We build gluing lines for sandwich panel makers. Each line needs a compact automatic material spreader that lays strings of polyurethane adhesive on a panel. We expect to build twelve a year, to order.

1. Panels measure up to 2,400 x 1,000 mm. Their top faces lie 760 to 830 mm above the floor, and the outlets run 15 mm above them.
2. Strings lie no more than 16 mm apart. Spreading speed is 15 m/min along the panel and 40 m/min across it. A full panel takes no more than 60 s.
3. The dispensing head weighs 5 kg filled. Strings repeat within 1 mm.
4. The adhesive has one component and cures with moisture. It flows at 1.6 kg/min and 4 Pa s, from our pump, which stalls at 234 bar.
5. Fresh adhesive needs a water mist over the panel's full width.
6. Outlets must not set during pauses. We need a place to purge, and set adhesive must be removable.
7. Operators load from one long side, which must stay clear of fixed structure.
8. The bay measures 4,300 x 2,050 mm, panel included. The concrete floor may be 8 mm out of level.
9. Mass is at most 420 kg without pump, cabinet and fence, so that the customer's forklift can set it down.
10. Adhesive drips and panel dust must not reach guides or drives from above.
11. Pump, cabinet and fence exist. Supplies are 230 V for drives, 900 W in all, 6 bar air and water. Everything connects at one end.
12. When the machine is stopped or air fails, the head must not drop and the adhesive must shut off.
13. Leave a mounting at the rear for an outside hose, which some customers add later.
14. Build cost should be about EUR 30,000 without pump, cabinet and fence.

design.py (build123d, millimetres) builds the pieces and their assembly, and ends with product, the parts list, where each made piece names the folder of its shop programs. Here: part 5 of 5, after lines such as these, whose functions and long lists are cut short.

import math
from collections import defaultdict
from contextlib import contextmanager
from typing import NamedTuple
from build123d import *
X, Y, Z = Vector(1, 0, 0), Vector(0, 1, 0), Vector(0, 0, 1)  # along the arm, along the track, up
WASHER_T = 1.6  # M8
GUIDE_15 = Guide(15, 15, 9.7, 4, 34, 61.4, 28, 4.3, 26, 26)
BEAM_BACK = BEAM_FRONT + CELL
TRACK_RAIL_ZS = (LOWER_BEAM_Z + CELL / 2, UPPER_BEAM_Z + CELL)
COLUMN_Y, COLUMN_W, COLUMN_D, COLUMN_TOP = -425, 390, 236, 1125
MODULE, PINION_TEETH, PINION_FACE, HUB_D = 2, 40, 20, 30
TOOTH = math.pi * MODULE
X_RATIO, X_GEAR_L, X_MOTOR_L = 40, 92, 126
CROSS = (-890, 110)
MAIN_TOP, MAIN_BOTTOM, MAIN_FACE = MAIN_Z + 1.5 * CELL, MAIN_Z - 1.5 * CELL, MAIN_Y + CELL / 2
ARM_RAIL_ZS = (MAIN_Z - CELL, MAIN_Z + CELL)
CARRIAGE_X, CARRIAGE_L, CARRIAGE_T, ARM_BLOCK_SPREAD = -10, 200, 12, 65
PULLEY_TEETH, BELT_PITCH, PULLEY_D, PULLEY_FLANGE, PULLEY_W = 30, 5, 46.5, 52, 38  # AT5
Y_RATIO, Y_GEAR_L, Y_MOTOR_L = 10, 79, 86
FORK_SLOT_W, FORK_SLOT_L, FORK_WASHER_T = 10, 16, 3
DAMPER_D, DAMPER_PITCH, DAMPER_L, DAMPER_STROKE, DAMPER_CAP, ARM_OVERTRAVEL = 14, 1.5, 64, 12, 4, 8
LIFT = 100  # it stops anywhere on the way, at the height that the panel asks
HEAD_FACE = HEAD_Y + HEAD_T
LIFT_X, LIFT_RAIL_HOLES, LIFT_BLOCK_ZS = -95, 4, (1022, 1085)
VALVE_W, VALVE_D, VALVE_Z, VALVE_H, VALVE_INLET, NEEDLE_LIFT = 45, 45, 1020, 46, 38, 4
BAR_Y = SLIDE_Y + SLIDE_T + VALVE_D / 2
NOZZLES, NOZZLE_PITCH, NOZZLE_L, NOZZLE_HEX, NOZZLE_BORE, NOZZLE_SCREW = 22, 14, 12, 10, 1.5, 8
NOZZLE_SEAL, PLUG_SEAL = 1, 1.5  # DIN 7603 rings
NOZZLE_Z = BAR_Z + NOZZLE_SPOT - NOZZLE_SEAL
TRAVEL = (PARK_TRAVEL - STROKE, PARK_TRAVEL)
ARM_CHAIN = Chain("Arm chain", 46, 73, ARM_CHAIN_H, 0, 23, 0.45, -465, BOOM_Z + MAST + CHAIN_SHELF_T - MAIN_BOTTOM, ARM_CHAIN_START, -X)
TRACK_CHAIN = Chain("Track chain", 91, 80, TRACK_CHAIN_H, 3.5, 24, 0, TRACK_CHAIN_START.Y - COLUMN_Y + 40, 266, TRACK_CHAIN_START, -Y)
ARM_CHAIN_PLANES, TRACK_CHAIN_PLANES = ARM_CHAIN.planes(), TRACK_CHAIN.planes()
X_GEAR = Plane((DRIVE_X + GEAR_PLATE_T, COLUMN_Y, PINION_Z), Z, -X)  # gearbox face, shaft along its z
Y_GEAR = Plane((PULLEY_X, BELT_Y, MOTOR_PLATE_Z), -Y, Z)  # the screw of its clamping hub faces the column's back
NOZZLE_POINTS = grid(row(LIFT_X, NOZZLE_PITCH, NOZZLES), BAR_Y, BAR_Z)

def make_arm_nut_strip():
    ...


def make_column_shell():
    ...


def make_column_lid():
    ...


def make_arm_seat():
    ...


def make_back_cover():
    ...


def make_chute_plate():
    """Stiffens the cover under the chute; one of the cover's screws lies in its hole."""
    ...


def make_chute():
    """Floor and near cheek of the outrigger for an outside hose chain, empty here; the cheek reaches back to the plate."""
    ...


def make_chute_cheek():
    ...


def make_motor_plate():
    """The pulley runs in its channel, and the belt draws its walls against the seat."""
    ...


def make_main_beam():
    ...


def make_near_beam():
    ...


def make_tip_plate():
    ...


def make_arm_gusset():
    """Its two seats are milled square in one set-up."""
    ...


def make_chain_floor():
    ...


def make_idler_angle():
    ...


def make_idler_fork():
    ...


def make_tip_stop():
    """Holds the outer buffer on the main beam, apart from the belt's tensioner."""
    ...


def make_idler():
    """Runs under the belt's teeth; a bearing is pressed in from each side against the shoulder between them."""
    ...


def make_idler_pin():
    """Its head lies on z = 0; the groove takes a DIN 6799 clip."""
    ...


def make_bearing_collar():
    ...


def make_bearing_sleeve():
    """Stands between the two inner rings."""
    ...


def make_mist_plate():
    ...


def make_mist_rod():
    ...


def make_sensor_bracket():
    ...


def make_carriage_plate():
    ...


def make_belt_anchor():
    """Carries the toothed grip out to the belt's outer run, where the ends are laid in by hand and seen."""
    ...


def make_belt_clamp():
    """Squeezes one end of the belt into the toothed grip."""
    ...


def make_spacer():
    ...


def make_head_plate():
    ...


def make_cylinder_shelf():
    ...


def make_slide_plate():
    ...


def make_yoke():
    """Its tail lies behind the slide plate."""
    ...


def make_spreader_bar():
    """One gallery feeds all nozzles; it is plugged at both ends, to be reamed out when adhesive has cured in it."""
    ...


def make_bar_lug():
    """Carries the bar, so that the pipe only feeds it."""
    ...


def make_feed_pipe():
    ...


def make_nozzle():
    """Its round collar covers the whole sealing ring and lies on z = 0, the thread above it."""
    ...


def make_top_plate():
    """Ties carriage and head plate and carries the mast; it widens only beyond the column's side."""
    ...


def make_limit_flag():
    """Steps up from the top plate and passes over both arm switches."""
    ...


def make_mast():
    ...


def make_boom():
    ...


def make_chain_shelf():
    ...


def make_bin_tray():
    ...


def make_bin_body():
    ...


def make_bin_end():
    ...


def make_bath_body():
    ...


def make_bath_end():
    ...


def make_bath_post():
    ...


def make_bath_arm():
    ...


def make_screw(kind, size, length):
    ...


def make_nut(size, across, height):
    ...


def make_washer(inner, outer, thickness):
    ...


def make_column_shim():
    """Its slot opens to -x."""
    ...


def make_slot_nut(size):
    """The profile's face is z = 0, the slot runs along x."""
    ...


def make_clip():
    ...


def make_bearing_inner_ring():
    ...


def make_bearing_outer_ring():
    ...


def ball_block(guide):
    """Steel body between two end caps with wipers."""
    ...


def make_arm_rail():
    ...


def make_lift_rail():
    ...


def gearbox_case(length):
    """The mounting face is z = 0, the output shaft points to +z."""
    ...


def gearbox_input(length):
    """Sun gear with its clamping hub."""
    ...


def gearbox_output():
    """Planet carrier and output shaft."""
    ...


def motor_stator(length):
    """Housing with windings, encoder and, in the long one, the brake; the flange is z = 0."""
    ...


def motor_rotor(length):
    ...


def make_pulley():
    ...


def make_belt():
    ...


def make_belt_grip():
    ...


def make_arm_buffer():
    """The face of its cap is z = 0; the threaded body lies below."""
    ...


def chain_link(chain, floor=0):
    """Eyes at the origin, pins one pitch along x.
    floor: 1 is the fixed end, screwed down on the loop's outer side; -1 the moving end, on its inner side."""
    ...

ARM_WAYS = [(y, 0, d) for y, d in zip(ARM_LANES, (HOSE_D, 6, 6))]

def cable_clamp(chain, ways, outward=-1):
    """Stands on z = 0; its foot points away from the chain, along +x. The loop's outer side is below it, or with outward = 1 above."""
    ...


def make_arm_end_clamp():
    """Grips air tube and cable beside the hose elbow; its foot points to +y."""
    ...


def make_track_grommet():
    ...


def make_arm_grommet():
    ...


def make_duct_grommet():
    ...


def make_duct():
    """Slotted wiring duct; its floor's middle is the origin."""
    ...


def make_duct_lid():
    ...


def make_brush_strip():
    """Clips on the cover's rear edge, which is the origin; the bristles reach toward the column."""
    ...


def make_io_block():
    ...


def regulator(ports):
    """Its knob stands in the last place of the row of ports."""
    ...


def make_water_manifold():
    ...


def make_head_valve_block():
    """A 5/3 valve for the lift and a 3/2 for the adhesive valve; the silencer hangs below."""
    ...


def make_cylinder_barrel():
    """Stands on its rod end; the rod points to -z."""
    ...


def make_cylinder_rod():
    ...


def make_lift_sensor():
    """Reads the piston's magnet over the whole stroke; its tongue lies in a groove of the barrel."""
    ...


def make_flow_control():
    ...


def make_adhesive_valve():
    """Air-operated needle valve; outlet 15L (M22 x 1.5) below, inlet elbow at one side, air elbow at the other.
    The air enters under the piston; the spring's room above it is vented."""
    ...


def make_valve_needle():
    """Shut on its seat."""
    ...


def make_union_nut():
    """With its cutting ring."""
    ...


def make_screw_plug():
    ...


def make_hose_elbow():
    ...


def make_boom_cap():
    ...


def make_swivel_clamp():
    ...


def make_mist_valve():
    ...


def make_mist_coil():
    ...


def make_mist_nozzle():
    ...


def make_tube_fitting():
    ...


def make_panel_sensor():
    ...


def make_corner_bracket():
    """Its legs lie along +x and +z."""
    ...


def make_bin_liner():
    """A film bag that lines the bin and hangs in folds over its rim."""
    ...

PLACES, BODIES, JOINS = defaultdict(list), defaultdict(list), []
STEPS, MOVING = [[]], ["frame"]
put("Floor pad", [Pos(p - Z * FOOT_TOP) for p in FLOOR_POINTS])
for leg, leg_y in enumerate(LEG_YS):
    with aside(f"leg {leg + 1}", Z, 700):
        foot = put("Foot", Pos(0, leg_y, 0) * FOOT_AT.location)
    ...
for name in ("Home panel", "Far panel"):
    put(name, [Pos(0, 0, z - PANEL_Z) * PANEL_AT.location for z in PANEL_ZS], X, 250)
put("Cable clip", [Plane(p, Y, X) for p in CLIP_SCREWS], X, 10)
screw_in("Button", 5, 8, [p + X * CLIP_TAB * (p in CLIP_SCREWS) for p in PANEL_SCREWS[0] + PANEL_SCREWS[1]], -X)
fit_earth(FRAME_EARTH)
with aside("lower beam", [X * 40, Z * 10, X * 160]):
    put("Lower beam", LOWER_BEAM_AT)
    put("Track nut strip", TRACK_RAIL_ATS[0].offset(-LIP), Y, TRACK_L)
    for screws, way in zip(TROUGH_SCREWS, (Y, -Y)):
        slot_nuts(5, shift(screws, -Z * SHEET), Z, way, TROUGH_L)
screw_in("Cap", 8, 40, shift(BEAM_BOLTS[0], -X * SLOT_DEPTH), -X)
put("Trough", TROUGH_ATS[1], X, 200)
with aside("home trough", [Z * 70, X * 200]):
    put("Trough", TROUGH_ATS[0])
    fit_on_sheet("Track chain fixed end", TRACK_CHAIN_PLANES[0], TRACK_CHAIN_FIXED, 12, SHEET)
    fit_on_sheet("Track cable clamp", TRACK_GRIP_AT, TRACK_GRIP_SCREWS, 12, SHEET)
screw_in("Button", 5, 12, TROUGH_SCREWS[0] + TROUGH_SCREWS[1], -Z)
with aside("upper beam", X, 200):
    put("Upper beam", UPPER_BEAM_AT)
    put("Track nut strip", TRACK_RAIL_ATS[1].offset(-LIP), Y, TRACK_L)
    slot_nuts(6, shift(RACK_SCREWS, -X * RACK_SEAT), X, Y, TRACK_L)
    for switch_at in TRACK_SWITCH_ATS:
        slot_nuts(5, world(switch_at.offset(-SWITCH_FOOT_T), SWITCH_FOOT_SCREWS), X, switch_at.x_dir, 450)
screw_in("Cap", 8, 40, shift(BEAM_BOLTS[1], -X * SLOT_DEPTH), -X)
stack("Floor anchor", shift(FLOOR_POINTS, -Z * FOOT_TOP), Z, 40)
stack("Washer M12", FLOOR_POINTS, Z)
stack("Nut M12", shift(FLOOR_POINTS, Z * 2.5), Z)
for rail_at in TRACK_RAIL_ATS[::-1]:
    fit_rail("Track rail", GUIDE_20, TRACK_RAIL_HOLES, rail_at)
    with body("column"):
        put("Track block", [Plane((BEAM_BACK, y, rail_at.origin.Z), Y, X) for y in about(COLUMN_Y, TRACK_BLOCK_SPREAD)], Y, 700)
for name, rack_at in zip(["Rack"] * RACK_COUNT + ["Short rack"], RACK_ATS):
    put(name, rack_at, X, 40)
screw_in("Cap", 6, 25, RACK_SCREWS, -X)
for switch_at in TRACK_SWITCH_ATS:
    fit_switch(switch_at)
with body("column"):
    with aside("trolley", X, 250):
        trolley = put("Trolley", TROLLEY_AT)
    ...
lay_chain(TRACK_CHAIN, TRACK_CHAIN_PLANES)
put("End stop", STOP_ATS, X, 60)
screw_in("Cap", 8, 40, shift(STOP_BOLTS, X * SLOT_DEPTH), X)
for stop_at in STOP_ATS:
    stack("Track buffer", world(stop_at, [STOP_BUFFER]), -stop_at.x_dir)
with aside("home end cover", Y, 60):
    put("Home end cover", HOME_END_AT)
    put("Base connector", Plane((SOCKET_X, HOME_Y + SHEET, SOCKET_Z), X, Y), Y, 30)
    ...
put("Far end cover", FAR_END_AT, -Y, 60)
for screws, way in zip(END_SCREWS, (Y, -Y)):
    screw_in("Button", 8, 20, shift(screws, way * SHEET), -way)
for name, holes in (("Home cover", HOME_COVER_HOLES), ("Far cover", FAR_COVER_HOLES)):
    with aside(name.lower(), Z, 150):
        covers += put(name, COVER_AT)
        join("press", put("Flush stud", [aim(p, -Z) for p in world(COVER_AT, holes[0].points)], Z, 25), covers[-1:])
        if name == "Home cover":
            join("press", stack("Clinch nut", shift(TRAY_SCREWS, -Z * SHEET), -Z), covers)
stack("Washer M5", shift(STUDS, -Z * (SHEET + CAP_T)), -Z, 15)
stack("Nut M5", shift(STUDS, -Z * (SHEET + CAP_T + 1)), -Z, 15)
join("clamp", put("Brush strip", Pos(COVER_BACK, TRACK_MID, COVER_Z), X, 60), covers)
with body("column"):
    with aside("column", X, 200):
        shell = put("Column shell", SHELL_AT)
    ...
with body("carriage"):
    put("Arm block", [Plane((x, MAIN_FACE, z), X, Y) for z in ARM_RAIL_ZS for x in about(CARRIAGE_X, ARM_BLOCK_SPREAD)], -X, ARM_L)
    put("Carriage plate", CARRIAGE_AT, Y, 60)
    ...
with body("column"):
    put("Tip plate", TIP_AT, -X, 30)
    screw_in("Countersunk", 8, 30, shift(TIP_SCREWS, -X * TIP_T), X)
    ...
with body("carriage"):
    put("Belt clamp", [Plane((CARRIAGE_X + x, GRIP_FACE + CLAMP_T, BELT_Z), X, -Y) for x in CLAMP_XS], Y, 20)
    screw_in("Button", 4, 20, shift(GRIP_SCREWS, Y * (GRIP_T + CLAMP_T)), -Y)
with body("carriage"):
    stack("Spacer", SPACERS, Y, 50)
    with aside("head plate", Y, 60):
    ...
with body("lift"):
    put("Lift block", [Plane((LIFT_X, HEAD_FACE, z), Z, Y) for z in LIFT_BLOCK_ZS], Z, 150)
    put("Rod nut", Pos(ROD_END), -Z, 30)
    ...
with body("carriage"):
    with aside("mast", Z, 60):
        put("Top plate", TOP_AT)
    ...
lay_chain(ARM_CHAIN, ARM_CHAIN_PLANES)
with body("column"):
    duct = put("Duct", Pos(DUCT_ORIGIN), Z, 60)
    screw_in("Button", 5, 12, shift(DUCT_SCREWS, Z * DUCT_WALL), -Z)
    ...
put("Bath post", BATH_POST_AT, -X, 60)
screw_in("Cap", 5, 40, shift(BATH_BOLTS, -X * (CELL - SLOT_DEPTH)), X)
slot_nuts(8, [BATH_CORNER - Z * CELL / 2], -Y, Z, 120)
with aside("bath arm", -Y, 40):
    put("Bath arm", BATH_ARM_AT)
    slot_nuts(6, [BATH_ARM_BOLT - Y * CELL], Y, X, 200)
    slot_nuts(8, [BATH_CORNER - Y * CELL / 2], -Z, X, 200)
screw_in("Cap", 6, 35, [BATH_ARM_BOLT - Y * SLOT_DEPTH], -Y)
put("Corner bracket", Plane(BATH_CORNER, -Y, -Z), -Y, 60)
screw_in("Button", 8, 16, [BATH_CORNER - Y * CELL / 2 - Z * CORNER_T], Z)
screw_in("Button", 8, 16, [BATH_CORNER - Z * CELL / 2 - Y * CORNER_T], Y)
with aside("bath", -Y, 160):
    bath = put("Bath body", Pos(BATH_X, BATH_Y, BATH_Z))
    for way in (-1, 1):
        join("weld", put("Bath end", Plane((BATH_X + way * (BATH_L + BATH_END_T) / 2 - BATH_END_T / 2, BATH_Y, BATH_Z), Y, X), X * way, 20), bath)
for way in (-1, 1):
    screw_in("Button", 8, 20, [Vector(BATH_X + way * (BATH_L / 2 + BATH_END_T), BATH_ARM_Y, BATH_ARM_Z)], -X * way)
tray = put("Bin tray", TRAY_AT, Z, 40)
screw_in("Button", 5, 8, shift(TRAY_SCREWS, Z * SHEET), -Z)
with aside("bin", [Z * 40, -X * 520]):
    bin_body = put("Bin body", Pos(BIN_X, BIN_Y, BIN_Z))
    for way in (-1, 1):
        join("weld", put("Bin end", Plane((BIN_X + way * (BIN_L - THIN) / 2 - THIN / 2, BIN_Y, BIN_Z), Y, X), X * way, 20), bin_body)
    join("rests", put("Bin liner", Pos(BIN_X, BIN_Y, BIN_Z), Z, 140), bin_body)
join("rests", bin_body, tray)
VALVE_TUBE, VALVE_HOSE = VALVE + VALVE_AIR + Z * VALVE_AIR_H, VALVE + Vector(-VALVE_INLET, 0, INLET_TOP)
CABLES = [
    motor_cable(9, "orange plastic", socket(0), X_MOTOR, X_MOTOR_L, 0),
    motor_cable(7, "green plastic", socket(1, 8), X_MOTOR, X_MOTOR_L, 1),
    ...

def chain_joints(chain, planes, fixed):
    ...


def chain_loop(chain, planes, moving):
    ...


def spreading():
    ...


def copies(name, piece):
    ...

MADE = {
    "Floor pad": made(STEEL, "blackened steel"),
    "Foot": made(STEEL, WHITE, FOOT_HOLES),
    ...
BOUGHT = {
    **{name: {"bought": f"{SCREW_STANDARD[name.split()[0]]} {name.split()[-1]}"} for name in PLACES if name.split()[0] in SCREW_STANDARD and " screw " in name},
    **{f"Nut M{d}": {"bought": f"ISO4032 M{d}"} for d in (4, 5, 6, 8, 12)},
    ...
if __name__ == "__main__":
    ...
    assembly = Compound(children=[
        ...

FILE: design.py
        *copies("Washer M5", make_washer(5.3, 10, 1)),  # Washer M5
        *copies("Brush strip", make_brush_strip()),  # Brush strip
        *copies("Column shell", make_column_shell()),  # Column shell
        *copies("Arm seat", make_arm_seat()),  # Arm seat
        *copies("Column lid", make_column_lid()),  # Column lid
        *copies("Column shim", make_column_shim()),  # Column shim
        *copies("Washer M8", make_washer(8.4, 16, WASHER_T)),  # Washer M8
        *copies("Track grommet", make_track_grommet()),  # Track grommet
        *copies("Arm grommet", make_arm_grommet()),  # Arm grommet
        *copies("Duct grommet", make_duct_grommet()),  # Duct grommet
        *copies("X motor", motor_stator(X_MOTOR_L)),  # X motor
        *copies("X motor rotor", motor_rotor(X_MOTOR_L)),  # X motor rotor
        *copies("Motor plate", make_motor_plate()),  # Motor plate
        *copies("Y gearbox", gearbox_case(Y_GEAR_L)),  # Y gearbox
        *copies("Y gearbox input", gearbox_input(Y_GEAR_L)),  # Y gearbox input
        *copies("Y gearbox output", gearbox_output()),  # Y gearbox output
        *copies("Pulley", make_pulley()),  # Pulley
        *copies("Y motor", motor_stator(Y_MOTOR_L)),  # Y motor
        *copies("Y motor rotor", motor_rotor(Y_MOTOR_L)),  # Y motor rotor
        *copies("Arm buffer", make_arm_buffer()),  # Arm buffer
        *copies("Buffer nut", make_nut(DAMPER_D, 21, 7)),  # Buffer nut
        *copies("Water manifold", make_water_manifold()),  # Water manifold
        *copies("IO block", make_io_block()),  # IO block
        *copies("Air valve", regulator(4)),  # Air valve
        *copies("Mist regulator", regulator(5)),  # Mist regulator
        *copies("Main beam", make_main_beam()),  # Main beam
        *copies("Arm nut strip", make_arm_nut_strip()),  # Arm nut strip
        *copies("Slot nut M8", make_slot_nut(8)),  # Slot nut M8
        *copies("Arm gusset", make_arm_gusset()),  # Arm gusset
        *copies("Arm rail", make_arm_rail()),  # Arm rail
        *copies("Near beam", make_near_beam()),  # Near beam
        *copies("Chain floor", make_chain_floor()),  # Chain floor
        *copies("Arm chain fixed end", chain_link(ARM_CHAIN, 1)),  # Arm chain fixed end
        *copies("Arm cable clamp", cable_clamp(ARM_CHAIN, ARM_WAYS)),  # Arm cable clamp
        *copies("Arm block", ball_block(GUIDE_15)),  # Arm block
        *copies("Carriage plate", make_carriage_plate()),  # Carriage plate
        *copies("Belt anchor", make_belt_anchor()),  # Belt anchor
        *copies("Belt grip", make_belt_grip()),  # Belt grip
        *copies("Belt clamp", make_belt_clamp()),  # Belt clamp
        *copies("Tip plate", make_tip_plate()),  # Tip plate
        *copies("Idler angle", make_idler_angle()),  # Idler angle
        *copies("Tip stop", make_tip_stop()),  # Tip stop
        *copies("Fork washer", make_washer(6.4, 17, FORK_WASHER_T)),  # Fork washer
        *copies("Idler fork", make_idler_fork()),  # Idler fork
        *copies("Idler", make_idler()),  # Idler
        *copies("Bearing outer ring", make_bearing_outer_ring()),  # Bearing outer ring
        *copies("Bearing inner ring", make_bearing_inner_ring()),  # Bearing inner ring
        *copies("Bearing collar", make_bearing_collar()),  # Bearing collar
        *copies("Bearing sleeve", make_bearing_sleeve()),  # Bearing sleeve
        *copies("Idler pin", make_idler_pin()),  # Idler pin
        *copies("Clip", make_clip()),  # Clip
        *copies("Belt", make_belt()),  # Belt
        *copies("Spacer", make_spacer()),  # Spacer
        *copies("Head plate", make_head_plate()),  # Head plate
        *copies("Lift rail", make_lift_rail()),  # Lift rail
        *copies("Cylinder shelf", make_cylinder_shelf()),  # Cylinder shelf
        *copies("Cylinder barrel", make_cylinder_barrel()),  # Cylinder barrel
        *copies("Cylinder rod", make_cylinder_rod()),  # Cylinder rod
        *copies("Flow control", make_flow_control()),  # Flow control
        *copies("Lift sensor", make_lift_sensor()),  # Lift sensor
        *copies("Lift block", ball_block(GUIDE_15)),  # Lift block
        *copies("Slide plate", make_slide_plate()),  # Slide plate
        *copies("Rod nut", make_nut(10, 16, 5)),  # Rod nut
        *copies("Yoke", make_yoke()),  # Yoke
        *copies("Adhesive valve", make_adhesive_valve()),  # Adhesive valve
        *copies("Valve needle", make_valve_needle()),  # Valve needle
        *copies("Spreader bar", make_spreader_bar()),  # Spreader bar
        *copies("Feed pipe", make_feed_pipe()),  # Feed pipe
        *copies("Bar lug", make_bar_lug()),  # Bar lug
        *copies("Plug seal", make_washer(16.2, 19.9, PLUG_SEAL)),  # Plug seal
        *copies("Screw plug", make_screw_plug()),  # Screw plug
        *copies("Nozzle seal", make_washer(8.2, 11.4, NOZZLE_SEAL)),  # Nozzle seal
        *copies("Nozzle", make_nozzle()),  # Nozzle
        *copies("Union nut", make_union_nut()),  # Union nut
        *copies("Top plate", make_top_plate()),  # Top plate
        *copies("Mast", make_mast()),  # Mast
        *copies("Head valve block", make_head_valve_block()),  # Head valve block
        *copies("Limit flag", make_limit_flag()),  # Limit flag
        *copies("Boom", make_boom()),  # Boom
        *copies("Boom cap", make_boom_cap()),  # Boom cap
        *copies("Chain shelf", make_chain_shelf()),  # Chain shelf
        *copies("Arm chain moving end", chain_link(ARM_CHAIN, -1)),  # Arm chain moving end
        *copies("Hose elbow", make_hose_elbow()),  # Hose elbow
        *copies("Arm end clamp", make_arm_end_clamp()),  # Arm end clamp
        *copies("Nut M8", make_nut(8, 13, 6.8)),  # Nut M8
        *copies("Arm chain link", chain_link(ARM_CHAIN)),  # Arm chain link
        *copies("Duct", make_duct()),  # Duct
        *copies("Mist plate", make_mist_plate()),  # Mist plate
        *copies("Swivel clamp", make_swivel_clamp()),  # Swivel clamp
        *copies("Mist valve", make_mist_valve()),  # Mist valve
        *copies("Mist coil", make_mist_coil()),  # Mist coil
        *copies("Mist rod", make_mist_rod()),  # Mist rod
        *copies("Mist nozzle", make_mist_nozzle()),  # Mist nozzle
        *copies("Tube fitting", make_tube_fitting()),  # Tube fitting
        *copies("Sensor bracket", make_sensor_bracket()),  # Sensor bracket
        *copies("Panel sensor", make_panel_sensor()),  # Panel sensor
        *copies("Sensor nut", make_nut(12, 18, 6)),  # Sensor nut
        *copies("Duct lid", make_duct_lid()),  # Duct lid
        *copies("Back cover", make_back_cover()),  # Back cover
        *copies("Chute plate", make_chute_plate()),  # Chute plate
        *copies("Chute", make_chute()),  # Chute
        *copies("Chute cheek", make_chute_cheek()),  # Chute cheek
        *copies("Bath post", make_bath_post()),  # Bath post
        *copies("Bath arm", make_bath_arm()),  # Bath arm
        *copies("Corner bracket", make_corner_bracket()),  # Corner bracket
        *copies("Bath body", make_bath_body()),  # Bath body
        *copies("Bath end", make_bath_end()),  # Bath end
        *copies("Bin tray", make_bin_tray()),  # Bin tray
        *copies("Bin body", make_bin_body()),  # Bin body
        *copies("Bin end", make_bin_end()),  # Bin end
        *copies("Bin liner", make_bin_liner()),  # Bin liner
        *copies("Button screw M4x12", make_screw("Button", 4, 12)),  # Button screw M4x12
        *copies("Button screw M4x20", make_screw("Button", 4, 20)),  # Button screw M4x20
        *copies("Button screw M4x8", make_screw("Button", 4, 8)),  # Button screw M4x8
        *copies("Button screw M5x12", make_screw("Button", 5, 12)),  # Button screw M5x12
        *copies("Button screw M5x16", make_screw("Button", 5, 16)),  # Button screw M5x16
        *copies("Button screw M5x45", make_screw("Button", 5, 45)),  # Button screw M5x45
        *copies("Button screw M5x8", make_screw("Button", 5, 8)),  # Button screw M5x8
        *copies("Button screw M6x16", make_screw("Button", 6, 16)),  # Button screw M6x16
        *copies("Button screw M6x25", make_screw("Button", 6, 25)),  # Button screw M6x25
        *copies("Button screw M6x60", make_screw("Button", 6, 60)),  # Button screw M6x60
        *copies("Button screw M8x16", make_screw("Button", 8, 16)),  # Button screw M8x16
        *copies("Button screw M8x20", make_screw("Button", 8, 20)),  # Button screw M8x20
        *copies("Cap screw M3x12", make_screw("Cap", 3, 12)),  # Cap screw M3x12
        *copies("Cap screw M4x12", make_screw("Cap", 4, 12)),  # Cap screw M4x12
        *copies("Cap screw M4x16", make_screw("Cap", 4, 16)),  # Cap screw M4x16
        *copies("Cap screw M4x20", make_screw("Cap", 4, 20)),  # Cap screw M4x20
        *copies("Cap screw M4x30", make_screw("Cap", 4, 30)),  # Cap screw M4x30
        *copies("Cap screw M5x12", make_screw("Cap", 5, 12)),  # Cap screw M5x12
        *copies("Cap screw M5x16", make_screw("Cap", 5, 16)),  # Cap screw M5x16
        *copies("Cap screw M5x20", make_screw("Cap", 5, 20)),  # Cap screw M5x20
        *copies("Cap screw M5x30", make_screw("Cap", 5, 30)),  # Cap screw M5x30
        *copies("Cap screw M5x35", make_screw("Cap", 5, 35)),  # Cap screw M5x35
        *copies("Cap screw M5x40", make_screw("Cap", 5, 40)),  # Cap screw M5x40
        *copies("Cap screw M5x55", make_screw("Cap", 5, 55)),  # Cap screw M5x55
        *copies("Cap screw M6x12", make_screw("Cap", 6, 12)),  # Cap screw M6x12
        *copies("Cap screw M6x16", make_screw("Cap", 6, 16)),  # Cap screw M6x16
        *copies("Cap screw M6x20", make_screw("Cap", 6, 20)),  # Cap screw M6x20
        *copies("Cap screw M6x25", make_screw("Cap", 6, 25)),  # Cap screw M6x25
        *copies("Cap screw M6x35", make_screw("Cap", 6, 35)),  # Cap screw M6x35
        *copies("Cap screw M6x60", make_screw("Cap", 6, 60)),  # Cap screw M6x60
        *copies("Cap screw M8x100", make_screw("Cap", 8, 100)),  # Cap screw M8x100
        *copies("Cap screw M8x130", make_screw("Cap", 8, 130)),  # Cap screw M8x130
        *copies("Cap screw M8x20", make_screw("Cap", 8, 20)),  # Cap screw M8x20
        *copies("Cap screw M8x25", make_screw("Cap", 8, 25)),  # Cap screw M8x25
        *copies("Cap screw M8x35", make_screw("Cap", 8, 35)),  # Cap screw M8x35
        *copies("Cap screw M8x40", make_screw("Cap", 8, 40)),  # Cap screw M8x40
        *copies("Countersunk screw M4x16", make_screw("Countersunk", 4, 16)),  # Countersunk screw M4x16
        *copies("Countersunk screw M6x16", make_screw("Countersunk", 6, 16)),  # Countersunk screw M6x16
        *copies("Countersunk screw M8x20", make_screw("Countersunk", 8, 20)),  # Countersunk screw M8x20
        *copies("Countersunk screw M8x30", make_screw("Countersunk", 8, 30)),  # Countersunk screw M8x30
    ])

    product = {
        "name": "Compact automatic material spreader",
        "yearly": 12,
        "pieces": {**{name: {"folder": name.lower().replace(" ", "_"), **entry} for name, entry in MADE.items()}, **BOUGHT},
        "bodies": BODIES,
        "joins": JOINS,

        "joints": [
            {"name": "travel", "type": "slide", "on": "frame", "moves": "column", "at": (BEAM_BACK + 10, COLUMN_Y, TRACK_RAIL_ZS[1]), "axis": Y, "range": TRAVEL},
            {"name": "cross", "type": "slide", "on": "column", "moves": "carriage", "at": (CARRIAGE_X, MAIN_FACE + 10, ARM_RAIL_ZS[1]), "axis": X, "range": CROSS},
            {"name": "lift", "type": "slide", "on": "carriage", "moves": "lift", "at": (LIFT_X, HEAD_FACE + 10, LIFT_BLOCK_ZS[0]), "axis": -Z, "range": (0, LIFT)},
            # Air lifts the needle and a spring in the bought valve shuts it
            {"name": "needle", "type": "slide", "on": "lift", "moves": "needle", "at": VALVE + Z * VALVE_H, "axis": Z, "range": (0, NEEDLE_LIFT), "holds_by": "load"},
            *[{"name": f"{axis} {part}", "type": "hinge", "on": "column", "moves": f"{axis} {part}", "at": at.origin, "axis": at.z_dir} for axis, at in (("X", X_GEAR), ("Y", Y_GEAR)) for part in ("wheel", "rotor")],
            {"name": "idler", "type": "hinge", "on": "column", "moves": "idler", "at": IDLER, "axis": Z},
            *chain_joints(TRACK_CHAIN, TRACK_CHAIN_PLANES, "frame"),
            *chain_joints(ARM_CHAIN, ARM_CHAIN_PLANES, "column"),
        ],
        "loops": [chain_loop(TRACK_CHAIN, TRACK_CHAIN_PLANES, "column"), chain_loop(ARM_CHAIN, ARM_CHAIN_PLANES, "carriage")],
        "couples": [
            # The pinion runs on from the first rack over the other three
            {"follows": "X wheel", "drive": "travel", "ratio": -360 / (PINION_TEETH * TOOTH), "between": ["Pinion-1", "Rack-1"]},
            {"follows": "X rotor", "drive": "X wheel", "ratio": X_RATIO, "between": ["X gearbox input-1", "X gearbox output-1"], "unit": True},
            {"follows": "Y wheel", "drive": "cross", "ratio": -360 / (PULLEY_TEETH * BELT_PITCH), "between": ["Pulley-1", "Belt grip-1"], "belt": "Belt-1"},
            {"follows": "Y rotor", "drive": "Y wheel", "ratio": Y_RATIO, "between": ["Y gearbox input-1", "Y gearbox output-1"], "unit": True},
            {"follows": "idler", "drive": "Y wheel", "between": ["Idler-1", "Pulley-1"], "belt": "Belt-1"},
        ],
        "drives": [
            {"joint": "travel", "by": ["X motor-1", "X motor rotor-1"], "rated": 1000, "peak": 1600, "speed": 250, "brake": True},
            {"joint": "cross", "by": ["Y motor-1", "Y motor rotor-1"], "rated": 500, "peak": 1000, "speed": 667},
            {"joint": "lift", "by": ["Cylinder barrel-1", "Cylinder rod-1"], "rated": 415, "peak": 480, "speed": 100},
        ],
        "tools": [{"on": "Spreader bar-1", "at": (LIFT_X, BAR_Y, NOZZLE_Z - NOZZLE_L), "payload_kg": 5}],
        "carries": [{"on": ["Spreader bar-1"], "newtons": 50}],
        "cables": CABLES,
        "order": STEPS[0],
        "show": spreading(),
        "stands": False,
        # The anchors' nuts draw each foot's jacks down on its pads, which lie on a concrete floor
        "mounted": [f"{name}-{k + 1}" for name in ("Floor pad", "Floor anchor") for k in range(len(PLACES[name]))],
        "spec": {
            "grams": 370000,
            "volts": 230,
            "watts": 900,
            # From the valve's inlet to the tip of the last nozzle, at the pump's stall pressure
            "flows": [{"of": "adhesive", "bar": 234, "in": VALVE_HOSE - Z * 3, "out": NOZZLE_POINTS[0] - Z * (NOZZLE_L - 2), "open": {"needle": NEEDLE_LIFT}, "shut": {"needle": 0}, "bore": NOZZLE_BORE}],
        },
    }
